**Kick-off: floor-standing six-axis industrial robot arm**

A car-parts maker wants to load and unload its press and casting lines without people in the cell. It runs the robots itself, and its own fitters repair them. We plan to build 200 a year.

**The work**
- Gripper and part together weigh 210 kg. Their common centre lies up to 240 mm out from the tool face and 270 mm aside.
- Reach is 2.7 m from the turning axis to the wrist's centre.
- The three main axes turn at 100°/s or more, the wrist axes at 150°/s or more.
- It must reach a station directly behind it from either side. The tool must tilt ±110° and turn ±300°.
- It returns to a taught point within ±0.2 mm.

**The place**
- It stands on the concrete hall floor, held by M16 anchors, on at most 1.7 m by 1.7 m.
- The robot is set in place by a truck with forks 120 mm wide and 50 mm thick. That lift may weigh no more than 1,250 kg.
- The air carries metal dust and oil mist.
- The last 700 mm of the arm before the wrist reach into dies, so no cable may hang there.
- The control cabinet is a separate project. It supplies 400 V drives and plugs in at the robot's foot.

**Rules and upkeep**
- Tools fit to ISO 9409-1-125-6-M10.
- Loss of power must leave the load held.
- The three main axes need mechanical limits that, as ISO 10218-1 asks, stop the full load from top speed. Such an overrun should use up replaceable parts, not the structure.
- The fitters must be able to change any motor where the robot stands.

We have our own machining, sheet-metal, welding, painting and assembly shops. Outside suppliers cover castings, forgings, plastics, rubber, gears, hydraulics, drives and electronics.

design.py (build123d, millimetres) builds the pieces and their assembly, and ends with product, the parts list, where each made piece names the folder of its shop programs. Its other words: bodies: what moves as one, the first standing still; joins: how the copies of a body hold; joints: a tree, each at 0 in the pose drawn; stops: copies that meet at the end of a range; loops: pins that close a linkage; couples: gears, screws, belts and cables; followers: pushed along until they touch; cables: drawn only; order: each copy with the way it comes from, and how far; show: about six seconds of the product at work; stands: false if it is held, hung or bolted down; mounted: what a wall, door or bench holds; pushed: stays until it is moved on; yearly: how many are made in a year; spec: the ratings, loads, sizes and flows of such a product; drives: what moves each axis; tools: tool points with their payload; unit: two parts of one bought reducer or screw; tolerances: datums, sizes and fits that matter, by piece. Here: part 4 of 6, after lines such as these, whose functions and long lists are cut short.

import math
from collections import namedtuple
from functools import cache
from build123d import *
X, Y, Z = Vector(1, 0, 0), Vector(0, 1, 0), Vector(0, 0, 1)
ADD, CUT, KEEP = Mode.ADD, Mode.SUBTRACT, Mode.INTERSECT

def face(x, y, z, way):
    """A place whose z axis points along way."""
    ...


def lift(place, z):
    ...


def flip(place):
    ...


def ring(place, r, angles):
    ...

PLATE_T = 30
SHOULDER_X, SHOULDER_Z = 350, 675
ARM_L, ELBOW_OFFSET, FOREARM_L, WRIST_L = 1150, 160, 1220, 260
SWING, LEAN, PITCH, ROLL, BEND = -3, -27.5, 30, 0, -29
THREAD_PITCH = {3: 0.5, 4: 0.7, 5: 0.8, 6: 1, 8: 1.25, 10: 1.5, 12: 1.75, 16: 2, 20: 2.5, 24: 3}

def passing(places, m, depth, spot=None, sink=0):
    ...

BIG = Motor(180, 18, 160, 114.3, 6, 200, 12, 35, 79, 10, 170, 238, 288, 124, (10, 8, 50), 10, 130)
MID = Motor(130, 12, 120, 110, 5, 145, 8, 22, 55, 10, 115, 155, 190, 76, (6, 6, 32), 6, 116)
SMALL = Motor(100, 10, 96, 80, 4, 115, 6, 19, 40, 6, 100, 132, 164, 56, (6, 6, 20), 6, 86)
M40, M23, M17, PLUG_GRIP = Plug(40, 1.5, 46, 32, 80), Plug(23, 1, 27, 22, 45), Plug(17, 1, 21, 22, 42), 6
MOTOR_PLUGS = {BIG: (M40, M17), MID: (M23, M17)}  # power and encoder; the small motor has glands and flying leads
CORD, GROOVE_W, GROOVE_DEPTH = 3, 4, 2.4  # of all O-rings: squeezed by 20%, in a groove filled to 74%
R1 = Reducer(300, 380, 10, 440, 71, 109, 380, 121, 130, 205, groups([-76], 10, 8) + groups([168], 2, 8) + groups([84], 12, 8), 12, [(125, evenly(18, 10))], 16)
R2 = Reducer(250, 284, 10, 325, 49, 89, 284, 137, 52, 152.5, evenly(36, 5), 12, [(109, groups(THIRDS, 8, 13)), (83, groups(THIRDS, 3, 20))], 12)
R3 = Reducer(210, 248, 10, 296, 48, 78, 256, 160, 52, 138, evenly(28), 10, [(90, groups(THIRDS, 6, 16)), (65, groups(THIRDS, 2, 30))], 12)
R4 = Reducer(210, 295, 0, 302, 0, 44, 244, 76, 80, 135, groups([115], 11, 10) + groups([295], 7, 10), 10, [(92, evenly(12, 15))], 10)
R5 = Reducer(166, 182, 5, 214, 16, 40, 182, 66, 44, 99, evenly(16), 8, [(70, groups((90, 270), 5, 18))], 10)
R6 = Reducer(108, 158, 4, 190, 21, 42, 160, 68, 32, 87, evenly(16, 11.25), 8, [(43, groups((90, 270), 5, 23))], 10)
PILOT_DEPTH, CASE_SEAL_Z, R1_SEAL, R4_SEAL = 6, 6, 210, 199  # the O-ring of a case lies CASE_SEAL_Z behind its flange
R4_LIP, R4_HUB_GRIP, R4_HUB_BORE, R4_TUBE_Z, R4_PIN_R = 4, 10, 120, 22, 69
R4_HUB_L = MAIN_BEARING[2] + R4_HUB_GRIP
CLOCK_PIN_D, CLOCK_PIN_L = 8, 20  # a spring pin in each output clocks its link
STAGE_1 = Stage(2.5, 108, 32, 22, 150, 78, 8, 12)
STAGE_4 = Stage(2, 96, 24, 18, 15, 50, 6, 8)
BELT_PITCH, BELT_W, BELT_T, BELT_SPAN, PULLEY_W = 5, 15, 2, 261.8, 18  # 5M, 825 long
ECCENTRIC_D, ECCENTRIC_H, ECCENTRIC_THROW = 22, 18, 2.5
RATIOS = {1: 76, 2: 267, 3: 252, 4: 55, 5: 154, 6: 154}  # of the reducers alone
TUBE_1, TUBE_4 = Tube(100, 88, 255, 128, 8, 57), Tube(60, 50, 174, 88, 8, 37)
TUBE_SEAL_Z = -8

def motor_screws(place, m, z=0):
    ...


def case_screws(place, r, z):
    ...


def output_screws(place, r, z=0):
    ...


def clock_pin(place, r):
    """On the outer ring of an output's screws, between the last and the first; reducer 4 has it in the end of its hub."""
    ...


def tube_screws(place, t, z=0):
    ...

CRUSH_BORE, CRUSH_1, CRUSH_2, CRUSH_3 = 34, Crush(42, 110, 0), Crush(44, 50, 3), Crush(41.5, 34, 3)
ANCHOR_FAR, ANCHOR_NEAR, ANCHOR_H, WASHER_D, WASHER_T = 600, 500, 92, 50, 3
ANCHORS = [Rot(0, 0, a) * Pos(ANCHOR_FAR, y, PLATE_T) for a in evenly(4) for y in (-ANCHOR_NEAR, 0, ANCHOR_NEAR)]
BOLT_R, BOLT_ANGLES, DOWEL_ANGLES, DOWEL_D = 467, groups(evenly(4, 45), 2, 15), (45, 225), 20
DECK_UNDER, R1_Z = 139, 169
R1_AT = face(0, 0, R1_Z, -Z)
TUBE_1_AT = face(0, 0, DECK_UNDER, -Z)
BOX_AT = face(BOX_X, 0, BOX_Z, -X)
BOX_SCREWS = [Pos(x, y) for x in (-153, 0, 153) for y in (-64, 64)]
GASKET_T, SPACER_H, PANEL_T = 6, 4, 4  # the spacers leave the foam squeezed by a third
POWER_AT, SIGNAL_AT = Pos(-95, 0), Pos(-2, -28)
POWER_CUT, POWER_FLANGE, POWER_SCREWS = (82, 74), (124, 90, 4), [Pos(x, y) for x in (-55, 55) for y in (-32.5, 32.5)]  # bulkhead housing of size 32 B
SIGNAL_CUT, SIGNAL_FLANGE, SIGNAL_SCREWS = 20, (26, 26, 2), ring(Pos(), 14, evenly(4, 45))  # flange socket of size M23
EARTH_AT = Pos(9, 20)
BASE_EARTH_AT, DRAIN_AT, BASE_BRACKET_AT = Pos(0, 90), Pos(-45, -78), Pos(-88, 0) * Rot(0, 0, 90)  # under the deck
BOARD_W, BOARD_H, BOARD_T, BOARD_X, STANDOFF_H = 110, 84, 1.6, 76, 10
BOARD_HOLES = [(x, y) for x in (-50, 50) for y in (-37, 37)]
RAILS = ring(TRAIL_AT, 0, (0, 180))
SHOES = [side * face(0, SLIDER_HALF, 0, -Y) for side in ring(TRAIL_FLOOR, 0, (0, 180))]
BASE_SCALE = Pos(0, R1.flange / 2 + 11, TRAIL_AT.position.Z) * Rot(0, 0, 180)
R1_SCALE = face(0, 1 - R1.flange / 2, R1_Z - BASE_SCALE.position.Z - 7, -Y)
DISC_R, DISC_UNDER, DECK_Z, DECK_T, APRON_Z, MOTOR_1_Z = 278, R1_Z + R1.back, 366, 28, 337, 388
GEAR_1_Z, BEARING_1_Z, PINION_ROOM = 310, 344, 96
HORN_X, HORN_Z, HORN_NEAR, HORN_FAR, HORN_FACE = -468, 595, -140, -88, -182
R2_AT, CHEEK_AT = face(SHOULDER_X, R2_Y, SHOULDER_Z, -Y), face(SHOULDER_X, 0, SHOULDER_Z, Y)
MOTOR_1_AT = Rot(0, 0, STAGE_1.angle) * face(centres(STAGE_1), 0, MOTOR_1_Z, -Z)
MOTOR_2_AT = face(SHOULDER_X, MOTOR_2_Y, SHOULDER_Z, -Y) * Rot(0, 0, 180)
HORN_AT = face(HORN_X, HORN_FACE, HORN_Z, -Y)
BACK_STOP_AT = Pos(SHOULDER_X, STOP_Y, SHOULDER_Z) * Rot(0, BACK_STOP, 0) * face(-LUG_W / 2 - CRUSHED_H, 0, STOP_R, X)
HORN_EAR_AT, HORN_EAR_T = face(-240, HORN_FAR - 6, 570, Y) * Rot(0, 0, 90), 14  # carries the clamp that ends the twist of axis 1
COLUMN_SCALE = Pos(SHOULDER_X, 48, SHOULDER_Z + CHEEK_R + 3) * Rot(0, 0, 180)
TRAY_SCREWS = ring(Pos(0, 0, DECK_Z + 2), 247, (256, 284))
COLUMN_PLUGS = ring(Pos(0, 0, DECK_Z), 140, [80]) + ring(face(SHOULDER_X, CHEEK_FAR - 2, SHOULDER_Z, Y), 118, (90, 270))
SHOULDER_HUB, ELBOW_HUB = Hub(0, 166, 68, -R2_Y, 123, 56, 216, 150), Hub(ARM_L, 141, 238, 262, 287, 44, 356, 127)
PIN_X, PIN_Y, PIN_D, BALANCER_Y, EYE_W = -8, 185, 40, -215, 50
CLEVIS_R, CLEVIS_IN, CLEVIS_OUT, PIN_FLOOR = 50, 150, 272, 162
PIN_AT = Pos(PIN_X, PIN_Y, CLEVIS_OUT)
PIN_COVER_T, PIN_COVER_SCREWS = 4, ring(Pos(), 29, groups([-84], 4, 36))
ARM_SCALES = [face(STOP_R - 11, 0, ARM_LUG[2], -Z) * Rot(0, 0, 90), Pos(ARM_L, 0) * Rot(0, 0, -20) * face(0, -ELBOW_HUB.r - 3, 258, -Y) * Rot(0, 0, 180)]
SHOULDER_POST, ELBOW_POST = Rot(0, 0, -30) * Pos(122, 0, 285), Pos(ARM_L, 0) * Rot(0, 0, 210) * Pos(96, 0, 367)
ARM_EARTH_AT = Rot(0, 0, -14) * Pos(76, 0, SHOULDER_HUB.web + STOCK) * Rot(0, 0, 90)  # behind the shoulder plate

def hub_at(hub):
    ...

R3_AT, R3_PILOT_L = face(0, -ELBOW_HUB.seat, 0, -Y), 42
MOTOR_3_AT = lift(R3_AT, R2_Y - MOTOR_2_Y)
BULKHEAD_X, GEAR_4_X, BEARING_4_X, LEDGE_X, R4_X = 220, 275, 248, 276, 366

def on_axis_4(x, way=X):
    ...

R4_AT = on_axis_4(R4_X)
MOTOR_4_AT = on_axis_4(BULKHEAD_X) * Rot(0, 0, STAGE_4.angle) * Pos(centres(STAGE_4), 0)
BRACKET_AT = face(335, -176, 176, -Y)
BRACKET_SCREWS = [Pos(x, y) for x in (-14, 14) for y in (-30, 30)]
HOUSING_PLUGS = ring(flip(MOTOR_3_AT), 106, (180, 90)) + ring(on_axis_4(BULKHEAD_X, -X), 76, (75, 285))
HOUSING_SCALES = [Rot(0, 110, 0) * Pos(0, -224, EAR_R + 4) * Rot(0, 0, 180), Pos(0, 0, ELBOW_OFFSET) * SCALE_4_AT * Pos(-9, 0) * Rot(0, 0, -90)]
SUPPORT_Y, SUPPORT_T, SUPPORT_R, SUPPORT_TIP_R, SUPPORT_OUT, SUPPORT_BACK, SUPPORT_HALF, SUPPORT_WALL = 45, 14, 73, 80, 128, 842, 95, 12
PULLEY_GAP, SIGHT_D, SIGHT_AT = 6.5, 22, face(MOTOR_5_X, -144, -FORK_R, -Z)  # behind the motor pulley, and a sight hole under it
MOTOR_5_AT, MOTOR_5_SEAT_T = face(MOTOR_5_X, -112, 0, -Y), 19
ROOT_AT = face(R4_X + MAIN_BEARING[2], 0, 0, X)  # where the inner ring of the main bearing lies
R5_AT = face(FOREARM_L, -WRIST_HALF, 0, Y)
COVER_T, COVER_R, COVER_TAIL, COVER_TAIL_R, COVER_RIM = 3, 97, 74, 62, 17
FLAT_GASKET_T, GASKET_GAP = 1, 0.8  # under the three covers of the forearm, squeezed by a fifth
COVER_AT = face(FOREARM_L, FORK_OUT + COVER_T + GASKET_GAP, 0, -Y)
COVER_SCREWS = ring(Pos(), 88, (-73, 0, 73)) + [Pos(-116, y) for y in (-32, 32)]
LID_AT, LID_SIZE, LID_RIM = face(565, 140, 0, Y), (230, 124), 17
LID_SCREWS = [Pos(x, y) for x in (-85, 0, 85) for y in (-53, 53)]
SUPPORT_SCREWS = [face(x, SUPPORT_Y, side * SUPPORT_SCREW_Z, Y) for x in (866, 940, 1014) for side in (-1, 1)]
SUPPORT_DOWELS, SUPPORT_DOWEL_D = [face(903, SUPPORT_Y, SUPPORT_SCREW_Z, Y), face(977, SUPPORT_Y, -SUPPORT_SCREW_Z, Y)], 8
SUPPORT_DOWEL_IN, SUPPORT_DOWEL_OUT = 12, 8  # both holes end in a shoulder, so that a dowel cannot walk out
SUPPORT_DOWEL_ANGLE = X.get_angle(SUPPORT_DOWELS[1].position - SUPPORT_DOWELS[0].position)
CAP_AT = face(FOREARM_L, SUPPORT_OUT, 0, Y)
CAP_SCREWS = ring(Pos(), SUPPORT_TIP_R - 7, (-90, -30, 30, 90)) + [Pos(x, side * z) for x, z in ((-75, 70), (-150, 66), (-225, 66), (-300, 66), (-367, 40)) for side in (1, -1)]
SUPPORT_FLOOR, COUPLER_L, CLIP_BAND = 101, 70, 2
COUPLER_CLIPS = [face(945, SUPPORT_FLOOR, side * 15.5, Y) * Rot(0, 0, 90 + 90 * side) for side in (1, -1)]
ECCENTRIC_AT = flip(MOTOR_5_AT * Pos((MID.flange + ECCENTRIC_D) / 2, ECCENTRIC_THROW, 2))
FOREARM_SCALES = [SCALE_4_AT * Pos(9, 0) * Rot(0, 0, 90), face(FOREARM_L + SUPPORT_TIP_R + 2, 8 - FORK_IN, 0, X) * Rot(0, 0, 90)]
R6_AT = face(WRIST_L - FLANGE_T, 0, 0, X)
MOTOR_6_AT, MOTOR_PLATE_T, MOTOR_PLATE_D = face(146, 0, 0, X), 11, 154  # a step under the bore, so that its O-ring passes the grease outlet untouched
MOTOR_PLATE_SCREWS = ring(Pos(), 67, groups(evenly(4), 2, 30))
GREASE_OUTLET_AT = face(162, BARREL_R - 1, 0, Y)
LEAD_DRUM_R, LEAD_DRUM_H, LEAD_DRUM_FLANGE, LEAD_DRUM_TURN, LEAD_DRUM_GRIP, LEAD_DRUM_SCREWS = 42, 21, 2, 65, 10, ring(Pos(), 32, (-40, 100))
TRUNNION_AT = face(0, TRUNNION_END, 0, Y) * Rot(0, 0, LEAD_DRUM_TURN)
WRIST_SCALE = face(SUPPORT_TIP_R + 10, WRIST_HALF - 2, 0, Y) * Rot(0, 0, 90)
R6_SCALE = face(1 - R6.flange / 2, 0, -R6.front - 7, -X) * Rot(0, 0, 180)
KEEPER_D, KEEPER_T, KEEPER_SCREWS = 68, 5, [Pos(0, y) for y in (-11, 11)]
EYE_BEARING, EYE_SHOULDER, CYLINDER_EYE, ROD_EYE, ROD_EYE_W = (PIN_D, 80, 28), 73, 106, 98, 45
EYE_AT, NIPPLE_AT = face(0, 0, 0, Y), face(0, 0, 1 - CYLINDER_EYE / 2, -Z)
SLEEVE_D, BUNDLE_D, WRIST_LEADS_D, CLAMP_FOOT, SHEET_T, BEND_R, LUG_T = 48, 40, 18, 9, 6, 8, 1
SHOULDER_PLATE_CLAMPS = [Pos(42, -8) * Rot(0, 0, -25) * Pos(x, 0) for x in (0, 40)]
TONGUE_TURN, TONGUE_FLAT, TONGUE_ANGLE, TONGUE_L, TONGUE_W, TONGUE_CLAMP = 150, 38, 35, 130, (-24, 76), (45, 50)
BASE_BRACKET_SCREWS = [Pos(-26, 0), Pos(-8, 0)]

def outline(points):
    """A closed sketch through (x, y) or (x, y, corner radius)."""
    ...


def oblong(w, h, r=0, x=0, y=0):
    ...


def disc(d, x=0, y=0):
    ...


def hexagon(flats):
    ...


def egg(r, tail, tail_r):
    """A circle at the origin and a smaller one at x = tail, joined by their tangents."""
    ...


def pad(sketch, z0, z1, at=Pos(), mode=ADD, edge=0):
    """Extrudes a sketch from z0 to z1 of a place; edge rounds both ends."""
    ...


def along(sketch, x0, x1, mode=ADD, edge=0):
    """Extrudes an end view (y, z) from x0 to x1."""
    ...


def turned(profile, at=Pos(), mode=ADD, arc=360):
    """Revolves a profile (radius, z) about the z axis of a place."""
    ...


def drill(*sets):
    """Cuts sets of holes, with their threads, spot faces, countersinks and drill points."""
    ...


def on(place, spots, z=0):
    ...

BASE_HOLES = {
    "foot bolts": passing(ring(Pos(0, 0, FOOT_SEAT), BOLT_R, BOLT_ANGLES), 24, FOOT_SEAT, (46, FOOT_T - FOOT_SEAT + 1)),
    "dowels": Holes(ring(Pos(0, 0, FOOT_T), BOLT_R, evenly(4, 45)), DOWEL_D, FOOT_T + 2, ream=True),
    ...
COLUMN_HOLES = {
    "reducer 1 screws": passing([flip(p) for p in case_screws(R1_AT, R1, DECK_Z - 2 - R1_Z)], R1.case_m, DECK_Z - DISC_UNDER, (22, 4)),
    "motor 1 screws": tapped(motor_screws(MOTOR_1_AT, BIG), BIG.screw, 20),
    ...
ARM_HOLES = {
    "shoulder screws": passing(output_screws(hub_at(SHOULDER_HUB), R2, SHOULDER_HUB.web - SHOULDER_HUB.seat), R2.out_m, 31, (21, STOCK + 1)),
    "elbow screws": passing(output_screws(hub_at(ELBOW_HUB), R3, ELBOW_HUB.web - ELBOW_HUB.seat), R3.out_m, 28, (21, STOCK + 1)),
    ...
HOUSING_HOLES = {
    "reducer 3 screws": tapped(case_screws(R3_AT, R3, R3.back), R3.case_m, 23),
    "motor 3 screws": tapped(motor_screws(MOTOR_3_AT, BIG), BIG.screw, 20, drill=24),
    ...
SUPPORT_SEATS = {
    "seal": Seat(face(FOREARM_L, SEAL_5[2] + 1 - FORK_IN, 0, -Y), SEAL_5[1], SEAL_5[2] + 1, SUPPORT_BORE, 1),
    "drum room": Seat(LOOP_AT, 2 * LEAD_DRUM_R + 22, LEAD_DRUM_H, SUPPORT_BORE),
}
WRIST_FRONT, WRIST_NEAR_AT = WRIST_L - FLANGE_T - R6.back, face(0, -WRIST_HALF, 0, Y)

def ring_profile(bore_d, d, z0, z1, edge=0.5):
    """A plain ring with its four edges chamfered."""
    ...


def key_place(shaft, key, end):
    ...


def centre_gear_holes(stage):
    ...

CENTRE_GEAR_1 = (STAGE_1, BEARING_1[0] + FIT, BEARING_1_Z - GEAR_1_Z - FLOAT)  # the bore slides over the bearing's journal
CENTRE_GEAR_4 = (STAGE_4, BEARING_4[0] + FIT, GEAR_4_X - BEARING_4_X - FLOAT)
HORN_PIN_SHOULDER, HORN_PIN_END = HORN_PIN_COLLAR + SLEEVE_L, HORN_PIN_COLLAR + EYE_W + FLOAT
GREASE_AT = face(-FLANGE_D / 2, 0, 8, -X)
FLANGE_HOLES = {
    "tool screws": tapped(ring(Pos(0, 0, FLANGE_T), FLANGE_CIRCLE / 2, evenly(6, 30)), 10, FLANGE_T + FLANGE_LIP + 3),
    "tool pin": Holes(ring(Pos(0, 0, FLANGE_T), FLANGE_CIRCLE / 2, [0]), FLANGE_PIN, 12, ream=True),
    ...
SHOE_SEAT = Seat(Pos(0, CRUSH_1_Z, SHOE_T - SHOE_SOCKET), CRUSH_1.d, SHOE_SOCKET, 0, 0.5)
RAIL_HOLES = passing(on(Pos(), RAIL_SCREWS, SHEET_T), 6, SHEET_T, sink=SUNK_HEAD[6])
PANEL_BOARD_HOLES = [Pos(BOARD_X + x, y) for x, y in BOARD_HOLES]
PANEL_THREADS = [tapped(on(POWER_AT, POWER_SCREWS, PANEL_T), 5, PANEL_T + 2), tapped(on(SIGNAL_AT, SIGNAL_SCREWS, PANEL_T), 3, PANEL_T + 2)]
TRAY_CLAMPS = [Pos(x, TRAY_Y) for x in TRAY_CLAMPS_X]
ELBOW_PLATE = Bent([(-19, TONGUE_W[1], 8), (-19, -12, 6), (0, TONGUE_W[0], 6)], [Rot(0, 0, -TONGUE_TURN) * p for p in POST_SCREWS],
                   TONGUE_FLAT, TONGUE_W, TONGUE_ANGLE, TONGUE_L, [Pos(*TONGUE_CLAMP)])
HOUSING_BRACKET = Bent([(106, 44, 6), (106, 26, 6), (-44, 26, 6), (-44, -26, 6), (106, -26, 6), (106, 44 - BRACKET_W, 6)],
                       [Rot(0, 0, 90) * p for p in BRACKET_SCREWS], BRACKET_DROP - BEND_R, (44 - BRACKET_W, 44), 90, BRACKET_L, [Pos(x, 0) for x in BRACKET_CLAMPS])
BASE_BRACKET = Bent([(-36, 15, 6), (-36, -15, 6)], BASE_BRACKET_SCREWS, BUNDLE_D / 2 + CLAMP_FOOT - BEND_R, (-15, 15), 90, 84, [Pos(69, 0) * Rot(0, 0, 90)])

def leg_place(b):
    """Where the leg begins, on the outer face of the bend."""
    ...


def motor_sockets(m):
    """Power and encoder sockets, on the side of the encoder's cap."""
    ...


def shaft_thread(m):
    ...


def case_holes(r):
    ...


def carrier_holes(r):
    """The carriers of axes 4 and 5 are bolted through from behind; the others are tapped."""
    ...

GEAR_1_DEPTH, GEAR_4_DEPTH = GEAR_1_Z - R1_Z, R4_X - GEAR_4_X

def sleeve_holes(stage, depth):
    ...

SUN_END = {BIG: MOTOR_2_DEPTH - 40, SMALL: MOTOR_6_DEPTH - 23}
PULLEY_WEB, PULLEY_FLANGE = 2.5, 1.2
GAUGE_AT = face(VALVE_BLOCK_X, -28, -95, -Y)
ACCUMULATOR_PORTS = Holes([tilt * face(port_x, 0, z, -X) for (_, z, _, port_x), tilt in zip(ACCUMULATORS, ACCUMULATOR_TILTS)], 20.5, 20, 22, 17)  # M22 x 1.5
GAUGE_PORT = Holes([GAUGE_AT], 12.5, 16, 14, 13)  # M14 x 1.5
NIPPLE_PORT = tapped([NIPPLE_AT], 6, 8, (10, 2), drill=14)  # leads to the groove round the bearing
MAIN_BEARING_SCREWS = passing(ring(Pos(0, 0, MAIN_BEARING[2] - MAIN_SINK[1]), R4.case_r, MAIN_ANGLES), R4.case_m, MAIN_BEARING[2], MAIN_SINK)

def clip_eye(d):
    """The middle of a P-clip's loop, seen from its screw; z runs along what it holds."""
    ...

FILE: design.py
@cache
def make_standoff():
    with BuildPart() as standoff:
        pad(hexagon(5.5), 0, STANDOFF_H)
        pad(disc(3), 0, STANDOFF_H, mode=CUT)
    return standoff.part


SOCKET_BACK, LUG_L, LUG_BARREL = 18, 19, 5.6


@cache
def make_earth_lug():
    with BuildPart() as lug:
        pad(egg(6, LUG_L - 7, 2.2), 0, LUG_T)
        along(disc(LUG_BARREL, 0, LUG_BARREL / 2 + 0.2), LUG_L - 7, LUG_L)
        along(disc(LUG_BARREL - 2 * LUG_T, 0, LUG_BARREL / 2 + 0.2), LUG_L - 7, LUG_L, CUT)
        pad(disc(6.4), 0, LUG_T, mode=CUT)
    return lug.part


def make_power_socket():
    """A heavy-duty bulkhead housing with two keyed frames of four modules, and its two locking levers standing shut."""
    (w, h), t = POWER_CUT, POWER_FLANGE[2]
    with BuildPart() as socket:
        for side in (Pos(), Rot(0, 0, 180)):
            pad(outline([(14, 10, 3), (26, 10, 3), (55, 40, 3), (55, 52, 3), (44, 52, 3), (14, 22, 3)]), -w / 2 - 9, w / 2 + 9, side * face(0, 0, 0, X))
        pad(oblong(w + 12, h + 28), 0, 60, mode=CUT)
        pad(oblong(*POWER_FLANGE[:2], 6), 0, t)
        pad(oblong(w + 12, h + 8, 5), t, 30)
        pad(oblong(w - 1, h - 1, 3), -SOCKET_BACK, 0)
        for y in (-h / 4, h / 4):
            pad(outline([(-36, -16), (36, -16), (36, 10), (30, 16), (-36, 16)]), 12, 30, Pos(0, y), CUT)
        drill(passing(on(Pos(), POWER_SCREWS, t), 5, t))
    return socket.part


def make_signal_socket():
    t = SIGNAL_FLANGE[2]
    with BuildPart() as socket:
        pad(oblong(*SIGNAL_FLANGE[:2], 3), 0, t)
        pad(disc(SIGNAL_CUT - 0.5), -SOCKET_BACK, 8)
        turned(ring_profile(SIGNAL_CUT - 2, M23.thread - 1, 7, 20))
        pad(oblong(2, 2, 0, SIGNAL_CUT / 2 - 1.5), 8, 18)  # key
        drill(passing(on(Pos(), SIGNAL_SCREWS, t), 3, t))
    return socket.part


BASE = Pos(0, 0, PLATE_T)
COLUMN = BASE * Rot(0, 0, SWING)
SHOULDER = COLUMN * Pos(SHOULDER_X, 0, SHOULDER_Z) * Rot(0, LEAN, 0)
ARM = SHOULDER * Plane((0, 0, 0), x_dir=Z, z_dir=-Y).location
HOUSING = SHOULDER * Pos(0, 0, ARM_L) * Rot(0, PITCH - LEAN, 0)
FOREARM = HOUSING * Pos(0, 0, ELBOW_OFFSET) * Rot(ROLL, 0, 0)
WRIST = FOREARM * Pos(FOREARM_L, 0, 0) * Rot(0, BEND, 0)
TOOL = WRIST * R6_AT


def balancer_line(lean):
    """From the eye on the column to the eye on the arm."""
    return (Pos(SHOULDER_X - HORN_X, 0, SHOULDER_Z - HORN_Z) * Rot(0, lean, 0) * Pos(-PIN_Y, 0, PIN_X)).position


BALANCER_L = balancer_line(LEAN).length
BALANCER = COLUMN * Plane((HORN_X, BALANCER_Y, HORN_Z), x_dir=balancer_line(LEAN), z_dir=balancer_line(LEAN).cross(Y)).location
BALANCER_ROD = BALANCER * Pos(BALANCER_L, 0, 0)
EYES = [BALANCER * EYE_AT, BALANCER_ROD * EYE_AT]

CASE = {1: COLUMN * R1_AT, 2: COLUMN * R2_AT, 3: HOUSING * R3_AT, 4: HOUSING * R4_AT, 5: FOREARM * R5_AT, 6: TOOL}
OUTPUT = {1: BASE * R1_AT, 2: ARM * hub_at(SHOULDER_HUB), 3: ARM * hub_at(ELBOW_HUB), 4: FOREARM * face(R4_X, 0, 0, X), 5: WRIST * WRIST_NEAR_AT, 6: TOOL}
MOTOR = {1: COLUMN * MOTOR_1_AT * Rot(0, 0, -90), 2: COLUMN * MOTOR_2_AT, 3: HOUSING * MOTOR_3_AT, 4: HOUSING * MOTOR_4_AT * Rot(0, 0, 180),
         5: FOREARM * MOTOR_5_AT * Rot(0, 0, 180), 6: WRIST * MOTOR_6_AT}
MOTOR_SIZE = {1: BIG, 2: BIG, 3: BIG, 4: MID, 5: MID, 6: SMALL}
REDUCER_SIZE = {1: R1, 2: R2, 3: R3, 4: R4, 5: R5, 6: R6}
SOCKET = {(k, signal): MOTOR[k] * motor_sockets(MOTOR_SIZE[k])[signal] for k in MOTOR for signal in (0, 1)}
GEAR_1 = COLUMN * Pos(0, 0, GEAR_1_Z) * Rot(0, 0, STAGE_1.angle + 180 / STAGE_1.wheel)
GEAR_4 = HOUSING * flip(on_axis_4(GEAR_4_X) * Rot(0, 0, STAGE_4.angle + 180 / STAGE_4.wheel))
INPUT_5 = FOREARM * MOTOR_5_AT * Pos(BELT_SPAN, 0)
TUBE_4_AT = lift(OUTPUT[4], R4_TUBE_Z)
CRUSH_SEATS = [COLUMN * BACK_STOP_AT] + on(ARM, ARM_HOLES["sleeves"].places)
PANEL = BASE * lift(BOX_AT, SPACER_H)
BOARD = flip(PANEL * Pos(BOARD_X, 0, -STANDOFF_H))
TRAY = COLUMN * Pos(0, 0, TRAY_SCREWS[0].position.Z)
SHOULDER_SHEET = ARM * Pos(0, 0, SHOULDER_POST.position.Z)
ELBOW_SHEET = ARM * ELBOW_POST * Rot(0, 0, TONGUE_TURN)
BRACKET = HOUSING * flip(lift(BRACKET_AT, SHEET_T) * Rot(0, 0, -90))
BASE_SHEET = BASE * TUBE_1_AT * BASE_BRACKET_AT
CLAMPS = {
    "column": on(TRAY, TRAY_CLAMPS, SHEET_T),
    "shoulder": on(SHOULDER_SHEET, SHOULDER_PLATE_CLAMPS, SHEET_T),
    "elbow": on(ELBOW_SHEET * leg_place(ELBOW_PLATE), ELBOW_PLATE.clamps, SHEET_T),
    "housing": [flip(p) for p in on(BRACKET * leg_place(HOUSING_BRACKET), HOUSING_BRACKET.clamps)],
}
ALL_CLAMPS = [p for places in CLAMPS.values() for p in places]

BUNDLE_CLAMPS = on(BASE_SHEET * leg_place(BASE_BRACKET), BASE_BRACKET.clamps, SHEET_T) + [COLUMN * HORN_EAR_AT]
COUPLERS = [FOREARM * Pos(-14, 0) * clip * clip_eye(M17.d) for clip in COUPLER_CLIPS]
SCALES = {"Base-1": [BASE * BASE_SCALE], "Reducer 1 case-1": [CASE[1] * R1_SCALE], "Column-1": [COLUMN * COLUMN_SCALE], "Lower arm-1": on(ARM, ARM_SCALES),
          "Arm housing-1": on(HOUSING, HOUSING_SCALES), "Forearm-1": on(FOREARM, FOREARM_SCALES[:1]), "Support arm-1": on(FOREARM, FOREARM_SCALES[1:]),
          "Wrist body-1": [WRIST * WRIST_SCALE], "Reducer 6 case-1": [TOOL * R6_SCALE]}
EARTH_POINTS = [flip(PANEL * EARTH_AT) * Rot(0, 0, 90), BASE * TUBE_1_AT * BASE_EARTH_AT, ARM * ARM_EARTH_AT]
EARTH_LUGS = [p * Pos(0, 0, k * LUG_T) * Rot(0, 0, 180 * k) for p in EARTH_POINTS[:2] for k in (0, 1)] + EARTH_POINTS[2:]
SQUEEZED = -GROOVE_DEPTH / 2  # an O-ring's middle, below the face with its groove
BEDDED = (GASKET_GAP - FLAT_GASKET_T) / 2  # a flat gasket's underside, below its seat

# ---- Parts list
IRON, CAST_ALUMINIUM, SHEET_ALUMINIUM, BAR_ALUMINIUM = "ductile iron", "aluminium A356", "aluminium 5052-H32", "aluminium 6061-T6"
STEEL, CARBON_STEEL, ALLOY_STEEL, STAINLESS, FOAM, NITRILE = "mild steel S235", "steel C45", "alloy steel 42CrMo4", "stainless steel 304", "foam", "rubber NBR"
YELLOW, BLACK, DARK, ZINC, GROUND = "#e8b908 paint", "#17181a paint", "blackened steel", "zinc steel", "ground steel"
MOTORS = {
    BIG: "AC servo motor 400 V, 26 N m (5.5 kW at 2000 rpm), 70 N m peak, 6000 rpm at most, 1.1 N m/A, with 24 V holding brake 60 N m and absolute encoder",
    MID: "AC servo motor 400 V, 8 N m (2.5 kW at 3000 rpm), 24 N m peak, 7000 rpm at most, 0.85 N m/A, with 24 V holding brake 12 N m and absolute encoder",
    SMALL: "AC servo motor 400 V, 6 N m (1.9 kW at 3000 rpm), 18 N m peak, 6000 rpm at most, 0.85 N m/A, with 24 V holding brake 8 N m, absolute encoder and flying leads",
}
# Rated and peak torque of each axis in N m, and its top speed in degrees a second, which the motors reach for the seconds of a move.
# Rated is the reducer's torque for its full life, and no more than the motor gives through 80% efficiency.
# The payload's centre may lie 240 out from the flange and 270 aside. Stretched out so, axis 2 holds 11550 N m, of which the balancer
# takes 6700; axis 3 holds 5060, axes 4 and 5 hold 1210, and axis 6 holds 560.
RATINGS = {1: (3140, 7840, 123), 2: (4900, 12250, 115), 3: (5200, 13000, 112), 4: (1400, 3670, 179), 5: (1250, 3100, 172), 6: (730, 1960, 219)}
REDUCERS = {k: f"{'hollow ' * (k == 1)}cycloidal reducer {RATIOS[k]}:1, {RATINGS[k][0]} N m, with angular-contact main bearings and output seal" for k in RATINGS}
REDUCERS[4] = f"hollow cycloidal reducer {RATIOS[4]}:1, {RATINGS[4][0]} N m, built-in set for an outside main bearing, with output seal"
# Forearm, wrist and payload tilt the main bearing of axis 4 with 3450 N m at rest, 5700 in a full move and 9500 at the peak of axis 3; it bears 19700.
MAIN_BEARING_UNIT = "bolted crossed roller bearing 160 x 295 x 35, static 173 kN, dynamic 104 kN, sealed, with through holes in both rings"
EYE_BEARING_UNIT = "sealed spherical roller bearing BS2-2208-2RS, 40 x 80 x 28, static 90 kN"
REDUCERS[5] += ", grease-filled, with a sealed input shaft in its own bearings"
BALANCER_UNIT = "hydropneumatic balancer cylinder 55/22 x 274, 142 to 185 bar, with valve block and eyes bored 80 for bearings"
POWER_SOCKET = "heavy-duty bulkhead connector 32 B with two levers, 8 modules: five of 2 x 70 A, three of 3 x 40 A and 4 x 10 A, earth on the frames, 690 V"
GROUND_GEAR = "{} for hollow reducer, module {:g}, {} teeth, case-hardened, flanks ground to ISO 1328 grade 5"


def made(folder, material, finish):
    return {"folder": folder, "material": material, "finish": finish}


def bought(name, finish, grams, tapped_holes=(), material="steel"):
    return {"bought": name, "finish": finish, "material": material, "grams": grams, **({"threads": tapped_holes} if tapped_holes else {})}


def cap_screw(m, length, finish):
    if m > 20:
        return bought(f"socket cap screw M{m} x {length}, class 10.9", finish, 300, [male(m, THREAD_PITCH[m], 0, -length)])
    return {"bought": f"ISO4762 M{m}x{length}", "finish": finish}


def male(d, pitch, start, end):
    return {"male": True, "d": d, "pitch": pitch, "from": [0, 0, start], "to": [0, 0, end]}


def threads(*sets):
    return [{"male": False, "d": h.tap, "pitch": round(h.tap - h.d, 2), "from": list(p.position), "to": list(lift(p, -h.tap_depth).position)}
            for h in sets if h.tap for p in h.places]


def socket_threads(m):
    return [{"male": True, "d": p.thread, "pitch": p.pitch, "from": list(s.position), "to": list(lift(s, -PLUG_GRIP - 2).position)} for s, p in zip(motor_sockets(m), MOTOR_PLUGS[m])]


def plug(p, use, grams):
    return bought(f"angled keyed {use} plug M{p.thread}", ZINC, grams, [dict(male(p.thread, p.pitch, -PLUG_GRIP, 0), male=False)])


# name: the body that carries it (or one for each copy), the places of its copies, what it is
PARTS = {
    "Floor plate": ("base", [Pos()], made("floor_plate", STEEL, "#3b3d3a paint")),
    "Anchor stud": ("base", [lift(p, -PLATE_T) for p in ANCHORS], bought("chemical anchor stud M16, the part above the floor", ZINC, 145, [male(16, 2, ANCHOR_H, 0)])),
    "Anchor washer": ("base", ANCHORS, bought("large washer ISO 7093 M16", ZINC, 41)),
    "Anchor nut": ("base", [lift(p, WASHER_T) for p in ANCHORS], {"bought": "ISO4032 M16"}),
    "Base dowel": ("base", ring(Pos(0, 0, 10), BOLT_R, DOWEL_ANGLES[:1]), {"bought": "ISO2338 20x50"}),
    "Base diamond pin": ("base", ring(Pos(0, 0, 10), BOLT_R, DOWEL_ANGLES[1:]), bought("diamond locating pin 20 x 50, hardened, with press shank", GROUND, 105)),
    "Base": ("base", [BASE], made("base", IRON, BLACK)),
    "Base bolt": ("base", on(BASE, BASE_HOLES["foot bolts"].places), cap_screw(24, 50, DARK)),
    "Stop shoe": ("stop slider", on(BASE, SHOES), made("stop_shoe", STEEL, ZINC)),
    "Axis 1 crush tube": ("stop slider", [BASE * SHOES[0] * SHOE_SEAT.place], made("crush_tube_1", STEEL, ZINC)),
    "Stop rail": ("base", on(BASE, RAILS), made("stop_rail", STEEL, DARK)),
    "Stop rail screw": ("base", [p for rail in RAILS for p in on(BASE * rail, RAIL_HOLES.places)], {"bought": "ISO10642 M6x20", "finish": DARK}),
    "Clock pin": (["base", "lower arm", "lower arm", "forearm", "wrist", "flange"], [lift(clock_pin(OUTPUT[k], r), -CLOCK_PIN_L / 2) for k, r in REDUCER_SIZE.items()], bought("spring pin ISO 8752 8 x 20", DARK, 4.6)),
    "Zero scale": (["base"] + ["column"] * 2 + ["lower arm"] * 2 + ["arm housing"] * 2 + ["forearm"] * 2 + ["wrist"] * 2, sum(SCALES.values(), []), made("zero_scale", STAINLESS, "steel")),
    "Panel gasket": ("base", [BASE * BOX_AT], made("panel_gasket", FOAM, "black rubber")),
    "Panel spacer": ("base", on(BASE * BOX_AT, BOX_SCREWS), bought("spacer sleeve 6.4 x 10 x 4", ZINC, 1.4)),
    "Connector panel": ("base", [PANEL], made("connector_panel", STEEL, BLACK)),
    "Panel screw": ("base", on(PANEL, BOX_SCREWS, PANEL_T), cap_screw(6, 16, DARK)),
    "Power socket": ("base", on(PANEL, [POWER_AT], PANEL_T), bought(POWER_SOCKET, "aluminium", 620)),
    "Signal socket": ("base", on(PANEL, [SIGNAL_AT], PANEL_T), bought("keyed signal flange socket M23, 17 contacts for the encoders, 7 A", ZINC, 45)),
    "Socket screw": ("base", on(PANEL, PANEL_THREADS[0].places, POWER_FLANGE[2]), cap_screw(5, 8, DARK)),
    "Signal socket screw": ("base", on(PANEL, PANEL_THREADS[1].places, SIGNAL_FLANGE[2]), cap_screw(3, 6, DARK)),
    "Earth lug": (["base"] * 4 + ["lower arm"], EARTH_LUGS, bought("uninsulated crimp ring terminal M6, 6 mm2", "tin", 2, material="copper")),
    "Earth screw, thread lock": (["base", "lower arm"], [lift(EARTH_POINTS[1], 2 * LUG_T), lift(EARTH_POINTS[2], LUG_T)], cap_screw(6, 10, ZINC)),
    "Earth stud": ("base", [lift(EARTH_POINTS[0], 2 * LUG_T)], cap_screw(6, 20, ZINC)),
    "Earth nut": ("base", on(PANEL, [EARTH_AT], PANEL_T), {"bought": "ISO4032 M6"}),
    "Standoff": ("base", on(PANEL, PANEL_BOARD_HOLES, -STANDOFF_H), bought("hexagon standoff M3 x 10, tapped through", "brass", 2, [dict(male(3, 0.5, STANDOFF_H, 0), male=False)], "brass")),
    "Standoff screw": ("base", on(PANEL, PANEL_BOARD_HOLES, PANEL_T), cap_screw(3, 6, DARK)),
    "Encoder board": ("base", [BOARD], made("encoder_board", "FR4", "green plastic")),
    "Board screw": ("base", [BOARD * Pos(x, y, BOARD_T) for x, y in BOARD_HOLES], cap_screw(3, 6, DARK)),
    "Reducer 1 output": ("base", [OUTPUT[1]], bought(REDUCERS[1], GROUND, 47000, threads(*carrier_holes(R1)))),
    "Reducer 1 case": ("column", [CASE[1]], bought(REDUCERS[1], BLACK, 44000, threads(case_holes(R1)))),
    "Reducer 1 input": ("input 1", [flip(lift(GEAR_1, -GEAR_1_DEPTH))], bought(REDUCERS[1], GROUND, 7500, threads(sleeve_holes(STAGE_1, GEAR_1_DEPTH)))),
    "Reducer 1 O-ring": ("column", [lift(CASE[1], -R1.back - CASE_SEAL_Z)], {"bought": "ORING 375x3"}),
    "Base O-ring": ("base", [lift(OUTPUT[1], SQUEEZED)], {"bought": "ORING 210x3"}),
    "Drain hose": ("base", [BASE * TUBE_1_AT * DRAIN_AT], bought("oil drain hose DN10 x 420, with sealing M16x1.5 swivel union and screw cap", "black rubber", 210, [male(16, 1.5, 0, -12)])),
    "Axis 1 output screw": ("base", output_screws(OUTPUT[1], R1, R1_Z - DECK_UNDER), cap_screw(16, 55, DARK)),
    "Axis 1 case screw": ("column", on(COLUMN, COLUMN_HOLES["reducer 1 screws"].places), cap_screw(12, 110, YELLOW)),
    "Axis 1 cable tube": ("base", [BASE * TUBE_1_AT], made("cable_tube_1", CARBON_STEEL, DARK)),
    "Axis 1 tube O-ring": ("base", [BASE * lift(TUBE_1_AT, TUBE_SEAL_Z)], {"bought": "ORING 95x3"}),
    "Axis 1 tube screw": ("base", tube_screws(BASE * TUBE_1_AT, TUBE_1, TUBE_1.flange_t), cap_screw(5, 16, DARK)),
    "Axis 1 centre gear": ("input 1", [GEAR_1], bought(GROUND_GEAR.format("centre gear", STAGE_1.module, STAGE_1.wheel), GROUND, 7700)),
    "Axis 1 gear screw, thread lock": ("input 1", on(GEAR_1, centre_gear_holes(STAGE_1).places), cap_screw(8, 35, DARK)),
    "Axis 1 gear bearing inner ring": ("input 1", [lift(GEAR_1, CENTRE_GEAR_1[2])], bought("ball bearing 61826, 130 x 165 x 18", GROUND, 430)),
    "Axis 1 gear bearing outer ring": ("column", [lift(GEAR_1, CENTRE_GEAR_1[2])], bought("ball bearing 61826, 130 x 165 x 18", GROUND, 500)),
    "Axis 1 shaft seal": ("column", [COLUMN * face(0, 0, MOTOR_1_Z - 1, -Z)], bought("rotary shaft seal 100 x 120 x 12, type A, FKM", "black rubber", 75, material="rubber FKM")),
    "Column": ("column", [COLUMN], made("column", IRON, YELLOW)),
    "Main motor stator": (["column", "column", "arm housing"], [MOTOR[k] for k in (1, 2, 3)], bought(MOTORS[BIG], BLACK, 14500)),
    "Main motor rotor": (["rotor 1", "rotor 2", "rotor 3"], [MOTOR[k] for k in (1, 2, 3)], bought(MOTORS[BIG], GROUND, 7500, threads(shaft_thread(BIG)))),
    "Main motor brake": (["column", "column", "arm housing"], [MOTOR[k] for k in (1, 2, 3)], bought(MOTORS[BIG], BLACK, 5000)),
    "Main motor encoder": (["column", "column", "arm housing"], [MOTOR[k] for k in (1, 2, 3)], bought(MOTORS[BIG], BLACK, 1000, socket_threads(BIG))),
    "Main power plug": (["column", "column", "arm housing"], [SOCKET[k, 0] for k in (1, 2, 3)], plug(M40, "70 A motor", 420)),
    "Wrist power plug": (["arm housing", "forearm"], [SOCKET[k, 0] for k in (4, 5)], plug(M23, "30 A motor", 130)),
    "Encoder plug": (["column"] * 2 + ["arm housing"] * 2 + ["forearm"], [SOCKET[k, 1] for k in range(1, 6)], plug(M17, "signal", 60)),
    "Main motor key": (["rotor 1", "rotor 2", "rotor 3"], [MOTOR[k] * key_place(BIG.shaft, BIG.key, BIG.shaft_l) for k in (1, 2, 3)], bought("parallel key DIN 6885 A 10 x 8 x 50", "steel", 30)),
    "Main motor screw": (["column"] * 8 + ["arm housing"] * 4, [p for k in (1, 2, 3) for p in motor_screws(MOTOR[k], BIG, BIG.flange_t)], cap_screw(12, 35, DARK)),
    "Large O-ring": (["column", "column", "arm housing"], [lift(MOTOR[k], SQUEEZED) for k in (1, 2, 3)], {"bought": "ORING 130x3"}),
    "Axis 1 pinion": ("rotor 1", [MOTOR[1]], bought(GROUND_GEAR.format("input pinion", STAGE_1.module, STAGE_1.pinion), GROUND, 1700)),
    "Axis 1 pinion washer": ("rotor 1", [lift(MOTOR[1], BIG.shaft_l + 1)], bought("shaft end washer 10.5 x 44 x 4", "steel", 45)),
    "Axis 1 pinion screw, thread lock": ("rotor 1", [lift(MOTOR[1], BIG.shaft_l + 5)], cap_screw(10, 25, DARK)),
    "Reducer 2 case": ("column", [CASE[2]], bought(REDUCERS[2], YELLOW, 17000)),
    "Reducer 2 output": ("lower arm", [OUTPUT[2]], bought(REDUCERS[2], GROUND, 40000, threads(*carrier_holes(R2)))),
    "Reducer 2 input": ("rotor 2", [MOTOR[2]], bought(REDUCERS[2], GROUND, 1200)),
    "Reducer 2 O-ring": ("column", [lift(CASE[2], -R2.back - CASE_SEAL_Z)], {"bought": "ORING 279x3"}),
    "Axis 2 case screw": ("column", case_screws(CASE[2], R2, R2.front), cap_screw(12, 60, YELLOW)),
    "Axis 2 output screw": ("lower arm", on(ARM, ARM_HOLES["shoulder screws"].places), cap_screw(12, 50, YELLOW)),
    "Input gear screw, thread lock": (["rotor 2", "rotor 3"], [lift(MOTOR[k], SUN_END[BIG]) for k in (2, 3)], cap_screw(10, 110, DARK)),
    "Small O-ring": (["lower arm", "lower arm", "wrist"], [lift(p, SQUEEZED) for p in (OUTPUT[2], OUTPUT[3], MOTOR[6])], {"bought": "ORING 86x3"}),
    "Oil plug": (["column"] * 3 + ["arm housing"] * 4, on(COLUMN, COLUMN_PLUGS) + on(HOUSING, HOUSING_PLUGS), bought("screw plug DIN908 M16x1.5 with sealing ring", ZINC, 24, [male(16, 1.5, 0, -12)])),
    "Axis 2 crush sleeve": (["column", "lower arm"], CRUSH_SEATS[:2], made("crush_sleeve_2", STEEL, YELLOW)),
    "Axis 3 crush sleeve": ("lower arm", CRUSH_SEATS[2:], made("crush_sleeve_3", STEEL, YELLOW)),
    "Crush sleeve screw, thread lock": (["column"] + ["lower arm"] * 3, [lift(p, CRUSH_2.floor) for p in CRUSH_SEATS], cap_screw(8, 12, DARK)),
    "Lower arm": ("lower arm", [ARM], made("lower_arm", IRON, YELLOW)),
    "Horn pin": ("column", [COLUMN * HORN_AT], made("horn_pin", ALLOY_STEEL, GROUND)),
    "Keeper plate": ("column", [COLUMN * lift(HORN_AT, HORN_PIN_END)], made("keeper_plate", STEEL, ZINC)),
    "Keeper screw, thread lock": ("column", on(COLUMN * HORN_AT, KEEPER_SCREWS, HORN_PIN_END + KEEPER_T), cap_screw(8, 16, DARK)),
    "Balancer cylinder": ("balancer cylinder", [BALANCER], bought(BALANCER_UNIT, BLACK, 14400, threads(ACCUMULATOR_PORTS, GAUGE_PORT, NIPPLE_PORT))),
    "Balancer lower accumulator": ("balancer cylinder", on(BALANCER, ACCUMULATOR_PORTS.places[:1]), bought("diaphragm accumulator 1 l, 250 bar", BLACK, 5000, [male(22, 1.5, 0, -14)])),
    "Balancer upper accumulator": ("balancer cylinder", on(BALANCER, ACCUMULATOR_PORTS.places[1:]), bought("diaphragm accumulator 0.75 l, 250 bar", BLACK, 4000, [male(22, 1.5, 0, -14)])),
    "Balancer gauge": ("balancer cylinder", [BALANCER * GAUGE_AT], bought("pressure gauge 63, 0 to 250 bar, back entry", "#d8d8d0 paint", 200, [male(14, 1.5, 0, -10)])),
    "Balancer rod": ("balancer rod", [BALANCER_ROD], bought(BALANCER_UNIT, DARK, 3300)),
    "Balancer bellows": ("balancer rod", [BALANCER_ROD], bought("rod bellows 22 to 70, with its hose clip", "black rubber", 200, material="rubber")),
    "Eye bearing outer ring": (["balancer cylinder", "balancer rod"], EYES, bought(EYE_BEARING_UNIT, GROUND, 250)),
    "Eye bearing inner ring": (["column", "lower arm"], EYES, bought(EYE_BEARING_UNIT, GROUND, 320)),
    "Eye circlip": (["balancer cylinder", "balancer rod"], [lift(p, EYE_BEARING[2] / 2) for p in EYES], dict(bought("bore circlip DIN 472 80 x 2.5, groove 83.5 x 2.65", DARK, 24.4, material="spring steel"), flexible=True)),
    "Eye sleeve": (["column", "lower arm", "lower arm"], [lift(p, EYE_BEARING[2] / 2) for p in (*map(flip, EYES), EYES[1])], made("eye_sleeve", CARBON_STEEL, DARK)),
    "Grease nipple": ("balancer cylinder", [BALANCER * NIPPLE_AT], bought("grease nipple M6, DIN 71412 A, straight", ZINC, 3.1, [male(6, 1, 0, -5.5)])),
    "Arm pin": ("lower arm", [ARM * Pos(PIN_X, PIN_Y, PIN_FLOOR)], made("arm_pin", ALLOY_STEEL, GROUND)),
    "Pin cover": ("lower arm", [ARM * PIN_AT], made("pin_cover", STEEL, YELLOW)),
    "Pin cover screw, thread lock": ("lower arm", on(ARM * PIN_AT, PIN_COVER_SCREWS, PIN_COVER_T), cap_screw(6, 12, YELLOW)),
    "Arm housing": ("arm housing", [HOUSING], made("arm_housing", CAST_ALUMINIUM, YELLOW)),
    "Reducer 3 case": ("arm housing", [CASE[3]], bought(REDUCERS[3], YELLOW, 19500)),
    "Reducer 3 output": ("lower arm", [OUTPUT[3]], bought(REDUCERS[3], GROUND, 37500, threads(*carrier_holes(R3)))),
    "Reducer 3 input": ("rotor 3", [MOTOR[3]], bought(REDUCERS[3], GROUND, 1200)),
    "Reducer 3 O-ring": ("arm housing", [lift(CASE[3], -R3.back - CASE_SEAL_Z)], {"bought": "ORING 251x3"}),
    "Axis 3 case screw": ("arm housing", case_screws(CASE[3], R3, R3.front), cap_screw(10, 50, YELLOW)),
    "Axis 3 output screw": ("lower arm", on(ARM, ARM_HOLES["elbow screws"].places), cap_screw(12, 45, YELLOW)),
    "Reducer 4 case": ("arm housing", [CASE[4]], bought(REDUCERS[4], DARK, 13800, threads(case_holes(R4)))),
    "Reducer 4 output": ("forearm", [OUTPUT[4]], bought(REDUCERS[4], GROUND, 19500, threads(*carrier_holes(R4)))),
    "Reducer 4 input": ("input 4", [flip(lift(GEAR_4, -GEAR_4_DEPTH))], bought(REDUCERS[4], GROUND, 2300, threads(sleeve_holes(STAGE_4, GEAR_4_DEPTH)))),
    "Reducer 4 O-ring": ("arm housing", [lift(CASE[4], -R4.back - CASE_SEAL_Z)], {"bought": "ORING 239x3"}),
    "Axis 4 main bearing outer ring": ("arm housing", [CASE[4]], bought(MAIN_BEARING_UNIT, GROUND, 6550)),
    "Axis 4 main bearing inner ring": ("forearm", [OUTPUT[4]], bought(MAIN_BEARING_UNIT, GROUND, 4850)),
    "Axis 4 bearing screw, thread lock": ("arm housing", on(CASE[4], MAIN_BEARING_SCREWS.places), cap_screw(10, 40, DARK)),
    "Axis 4 case screw": ("arm housing", on(HOUSING, HOUSING_HOLES["reducer 4 screws"].places, 2), cap_screw(10, 70, DARK)),
    "Axis 4 case washer": ("arm housing", on(HOUSING, HOUSING_HOLES["reducer 4 screws"].places), {"bought": "ISO7089 M10"}),
    "Axis 4 output screw, thread sealant": ("forearm", on(OUTPUT[4], carrier_holes(R4)[0].places), cap_screw(10, 130, DARK)),
    "Inner root O-ring": ("forearm", [lift(OUTPUT[4], R4_HUB_L - R4_HUB_GRIP / 2)], {"bought": "ORING 155x3"}),
    "Outer root O-ring": ("forearm", [lift(p, SQUEEZED) for p in (OUTPUT[4], flip(FOREARM * ROOT_AT))], {"bought": "ORING 199x3"}),
    "Axis 4 centre gear": ("input 4", [GEAR_4], bought(GROUND_GEAR.format("centre gear", STAGE_4.module, STAGE_4.wheel), GROUND, 3350)),
    "Axis 4 gear screw, thread lock": ("input 4", on(GEAR_4, centre_gear_holes(STAGE_4).places), cap_screw(6, 25, DARK)),
    "Axis 4 gear bearing inner ring": ("input 4", [lift(GEAR_4, CENTRE_GEAR_4[2])], bought("ball bearing 61816, 80 x 100 x 10", GROUND, 70)),
    "Axis 4 gear bearing outer ring": ("arm housing", [lift(GEAR_4, CENTRE_GEAR_4[2])], bought("ball bearing 61816, 80 x 100 x 10", GROUND, 80)),
    "Axis 4 cable tube": ("forearm", [TUBE_4_AT], made("cable_tube_4", CARBON_STEEL, DARK)),
    "Axis 4 tube O-ring": ("forearm", [lift(TUBE_4_AT, TUBE_SEAL_Z)], {"bought": "ORING 55x3"}),
    "Axis 4 tube screw, thread lock": ("forearm", tube_screws(TUBE_4_AT, TUBE_4, TUBE_4.flange_t), cap_screw(5, 16, DARK)),
    "Axis 4 shaft seal": ("arm housing", [HOUSING * on_axis_4(BULKHEAD_X + 1)], bought("rotary shaft seal 60 x 80 x 8, type A, FKM", "black rubber", 35, material="rubber FKM")),
    "Wrist motor stator": (["arm housing", "forearm"], [MOTOR[4], MOTOR[5]], bought(MOTORS[MID], BLACK, 5200)),
    "Wrist motor rotor": (["rotor 4", "rotor 5"], [MOTOR[4], MOTOR[5]], bought(MOTORS[MID], GROUND, 2700, threads(shaft_thread(MID)))),
    "Wrist motor brake": (["arm housing", "forearm"], [MOTOR[4], MOTOR[5]], bought(MOTORS[MID], BLACK, 1700)),
    "Wrist motor encoder": (["arm housing", "forearm"], [MOTOR[4], MOTOR[5]], bought(MOTORS[MID], BLACK, 400, socket_threads(MID))),
    "Wrist motor key": (["rotor 4", "rotor 5"], [MOTOR[k] * key_place(MID.shaft, MID.key, MID.shaft_l) for k in (4, 5)], bought("parallel key DIN 6885 A 6 x 6 x 32", "steel", 9)),
    "Axis 4 motor screw": ("arm housing", motor_screws(MOTOR[4], MID, MID.flange_t), cap_screw(8, 25, DARK)),
    "Axis 5 motor washer": ("forearm", motor_screws(MOTOR[5], MID, MID.flange_t), bought("hardened washer 6.4 x 13 x 3", DARK, 2.3)),
    "Axis 5 motor screw, thread lock": ("forearm", motor_screws(MOTOR[5], MID, MID.flange_t + 3), cap_screw(6, 30, DARK)),
    "Axis 4 O-ring": ("arm housing", [lift(MOTOR[4], SQUEEZED)], {"bought": "ORING 116x3"}),
    "Axis 4 pinion": ("rotor 4", [MOTOR[4]], bought(GROUND_GEAR.format("input pinion", STAGE_4.module, STAGE_4.pinion), GROUND, 375)),
    "Axis 4 pinion washer": ("rotor 4", [lift(MOTOR[4], MID.shaft_l + 1)], bought("shaft end washer 6.4 x 30 x 3", "steel", 16)),
    "Axis 4 pinion screw, thread lock": ("rotor 4", [lift(MOTOR[4], MID.shaft_l + 4)], cap_screw(6, 16, DARK)),
    "Forearm": ("forearm", [FOREARM], made("forearm", CAST_ALUMINIUM, YELLOW)),
    "Forearm lid": ("forearm", [lift(FOREARM * LID_AT, GASKET_GAP)], made("forearm_lid", SHEET_ALUMINIUM, YELLOW)),
    "Lid screw": ("forearm", on(FOREARM * LID_AT, LID_SCREWS, GASKET_GAP + COVER_T), cap_screw(5, 12, DARK)),
    "Lid gasket": ("forearm", [lift(FOREARM * LID_AT, BEDDED)], made("lid_gasket", NITRILE, "black rubber")),
    "Reducer 5 case": ("forearm", [CASE[5]], bought(REDUCERS[5], DARK, 3600)),
    "Reducer 5 output": ("wrist", [OUTPUT[5]], bought(REDUCERS[5], GROUND, 9800)),
    "Reducer 5 input": ("input 5", [INPUT_5], bought(REDUCERS[5], GROUND, 580, threads(shaft_thread(MID)))),
    "Axis 5 case screw": ("forearm", case_screws(CASE[5], R5, R5.front), cap_screw(8, 40, DARK)),
    "Axis 5 output screw": ("wrist", on(OUTPUT[5], carrier_holes(R5)[0].places), cap_screw(10, 70, DARK)),
    "Short key": (["input 5", "rotor 6"], [INPUT_5 * key_place(MID.shaft, SMALL.key, MID.shaft_l), MOTOR[6] * key_place(SMALL.shaft, SMALL.key, SMALL.shaft_l)], bought("parallel key DIN 6885 A 6 x 6 x 20", "steel", 5)),
    "Motor pulley": ("rotor 5", [MOTOR[5]], bought("timing pulley 5M, 48 teeth, 15 mm belt, one flange, bore 22 with keyway", "aluminium", 240, material="aluminium")),
    "Reducer pulley": ("input 5", [INPUT_5], bought("timing pulley 5M, 72 teeth, 15 mm belt, one flange, bore 22 with keyway", "aluminium", 520, material="aluminium")),
    "Pulley screw, thread lock": (["rotor 5", "input 5"], [lift(p, MID.shaft_l + PULLEY_WEB) for p in (MOTOR[5], INPUT_5)], cap_screw(6, 16, DARK)),
    "Timing belt": ("forearm", [INPUT_5], bought("timing belt 5M, 15 wide, endless, 825 long, 165 teeth", "black rubber", 50, material="rubber")),
    "Belt eccentric": ("forearm", [FOREARM * ECCENTRIC_AT], bought("eccentric adjusting bush 22 x 18 for M6, 2.5 throw, with hexagon", ZINC, 38)),
    "Eccentric screw": ("forearm", [lift(FOREARM * ECCENTRIC_AT, ECCENTRIC_H)], cap_screw(6, 30, DARK)),
    "Belt cover": ("forearm", [lift(FOREARM * COVER_AT, GASKET_GAP)], made("belt_cover", SHEET_ALUMINIUM, YELLOW)),
    "Cover screw": ("forearm", on(FOREARM * COVER_AT, COVER_SCREWS, GASKET_GAP + COVER_T + 0.5), {"bought": "ISO10642 M5x12", "finish": DARK}),
    "Cover gasket": ("forearm", [lift(FOREARM * COVER_AT, BEDDED)], made("cover_gasket", NITRILE, "black rubber")),
    "Sight plug": ("forearm", [FOREARM * SIGHT_AT], bought("rubber blanking plug for a hole of 22", "black rubber", 5, material="rubber")),
    "Support arm": ("forearm", [FOREARM], made("support_arm", CAST_ALUMINIUM, YELLOW)),
    "Support dowel": ("forearm", on(FOREARM, SUPPORT_DOWELS[:1], -SUPPORT_DOWEL_IN), {"bought": "ISO2338 8x20"}),
    "Support diamond pin": ("forearm", [lift(FOREARM * SUPPORT_DOWELS[1], -SUPPORT_DOWEL_IN) * Rot(0, 0, SUPPORT_DOWEL_ANGLE)], bought("diamond locating pin 8 x 20, hardened, with press shank", GROUND, 7)),
    "Support screw": ("forearm", on(FOREARM, SUPPORT_SCREWS, SUPPORT_T), cap_screw(10, 30, YELLOW)),
    "Axis 5 shaft seal": ("forearm", [FOREARM * SUPPORT_SEATS["seal"].place], bought("rotary shaft seal 90 x 110 x 8, type A, FKM", "black rubber", 45, material="rubber FKM")),
    "Lead grommet": ("wrist", [WRIST * TRUNNION_AT], bought("slit cable grommet 42 for leads of 8 and 6", "black rubber", 22, material="rubber")),
    "Lead drum": ("wrist", [WRIST * TRUNNION_AT], made("lead_drum", "PA12", "black plastic")),
    "Lead drum screw, thread lock": ("wrist", on(WRIST * TRUNNION_AT, LEAD_DRUM_SCREWS, LEAD_DRUM_GRIP), cap_screw(5, 20, DARK)),
    "Coupler clip": ("forearm", on(FOREARM, COUPLER_CLIPS), bought("rubber-lined P-clip 21, DIN 3016", ZINC, 11)),
    "Axis 6 coupler": ("forearm", [lift(p, -COUPLER_L / 2) for p in COUPLERS], bought("keyed in-line plug and socket M17, 20 A 630 V", ZINC, 90)),
    "Clip screw, thread lock": ("forearm", on(FOREARM, COUPLER_CLIPS, CLIP_BAND - 0.4), cap_screw(5, 10, DARK)),
    "Support cap": ("forearm", [lift(FOREARM * CAP_AT, GASKET_GAP)], made("support_cap", SHEET_ALUMINIUM, YELLOW)),
    "Cap screw": ("forearm", on(FOREARM * CAP_AT, CAP_SCREWS, GASKET_GAP + COVER_T), cap_screw(5, 12, DARK)),
    "Cap gasket": ("forearm", [lift(FOREARM * CAP_AT, BEDDED)], made("cap_gasket", NITRILE, "black rubber")),
    "Wrist body": ("wrist", [WRIST], made("wrist_body", IRON, YELLOW)),
    "Motor plate": ("wrist", [MOTOR[6]], made("motor_plate", BAR_ALUMINIUM, "aluminium")),

    "Bonded seal": ("wrist", on(MOTOR[6], MOTOR_PLATE_SCREWS, MOTOR_PLATE_T), bought("bonded seal M6, 6.7 x 11 x 1, nitrile, 400 bar", ZINC, 0.4)),
    "Motor plate screw": ("wrist", on(MOTOR[6], MOTOR_PLATE_SCREWS, MOTOR_PLATE_T + 1), cap_screw(6, 20, DARK)),
    "Axis 6 motor stator": ("wrist", [MOTOR[6]], bought(MOTORS[SMALL], BLACK, 3000)),
    "Axis 6 motor rotor": ("rotor 6", [MOTOR[6]], bought(MOTORS[SMALL], GROUND, 1600, threads(shaft_thread(SMALL)))),
    "Axis 6 motor brake": ("wrist", [MOTOR[6]], bought(MOTORS[SMALL], BLACK, 1000)),
    "Axis 6 motor encoder": ("wrist", [MOTOR[6]], bought(MOTORS[SMALL], BLACK, 250)),
    "Axis 6 motor screw, thread sealant": ("wrist", motor_screws(MOTOR[6], SMALL, SMALL.flange_t), cap_screw(6, 20, DARK)),
    "Reducer 6 case": ("wrist", [CASE[6]], bought(REDUCERS[6], YELLOW, 5200)),
    "Reducer 6 output": ("flange", [OUTPUT[6]], bought(REDUCERS[6], GROUND, 4100, threads(*carrier_holes(R6)))),
    "Reducer 6 input": ("rotor 6", [MOTOR[6]], bought(REDUCERS[6], GROUND, 200)),
    "Axis 6 input screw, thread lock": ("rotor 6", [lift(MOTOR[6], SUN_END[SMALL])], cap_screw(6, 40, DARK)),
    "Reducer 6 O-ring": ("wrist", [lift(CASE[6], -R6.back - CASE_SEAL_Z)], {"bought": "ORING 155x3"}),
    "Motor plate O-ring": ("wrist", [lift(MOTOR[6], MOTOR_PLATE_T / 2)], {"bought": "ORING 149x3"}),
    "Axis 6 case screw": ("wrist", case_screws(CASE[6], R6, R6.front), cap_screw(8, 35, YELLOW)),
    "Flange O-ring": ("flange", [lift(TOOL, SQUEEZED)], {"bought": "ORING 48x3"}),
    "Tool flange": ("flange", [TOOL], made("tool_flange", ALLOY_STEEL, DARK)),
    "Axis 6 output screw, thread lock": ("flange", on(TOOL, FLANGE_HOLES["reducer screws"].places), cap_screw(10, 25, DARK)),
    "Grease plug, thread sealant": (["flange", "wrist"], [lift(TOOL * GREASE_AT, -0.5), lift(WRIST * GREASE_OUTLET_AT, -0.5)], {"bought": "ISO4026 M8x8", "finish": ZINC}),
    "Harness tray": ("column", [TRAY], made("harness_tray", STEEL, YELLOW)),
    "Shoulder plate": ("lower arm", [SHOULDER_SHEET], made("shoulder_plate", STEEL, YELLOW)),
    "Elbow plate": ("lower arm", [ELBOW_SHEET], made("elbow_plate", STEEL, YELLOW)),
    "Housing bracket": ("arm housing", [BRACKET], made("housing_bracket", STEEL, YELLOW)),
    "Base bracket": ("base", [BASE_SHEET], made("base_bracket", STEEL, BLACK)),
    "Base bracket screw, thread lock": ("base", on(BASE_SHEET, BASE_BRACKET_SCREWS, SHEET_T), cap_screw(8, 16, DARK)),
    "Tray screw, thread lock": ("column", on(COLUMN, TRAY_SCREWS, SHEET_T), cap_screw(8, 16, YELLOW)),
    "Hub plate screw, thread lock": ("lower arm", on(ARM, ARM_HOLES["plate screws"].places, SHEET_T), cap_screw(8, 16, DARK)),
    "Bracket screw, thread lock": ("arm housing", on(HOUSING * BRACKET_AT, BRACKET_SCREWS, SHEET_T), cap_screw(8, 16, DARK)),
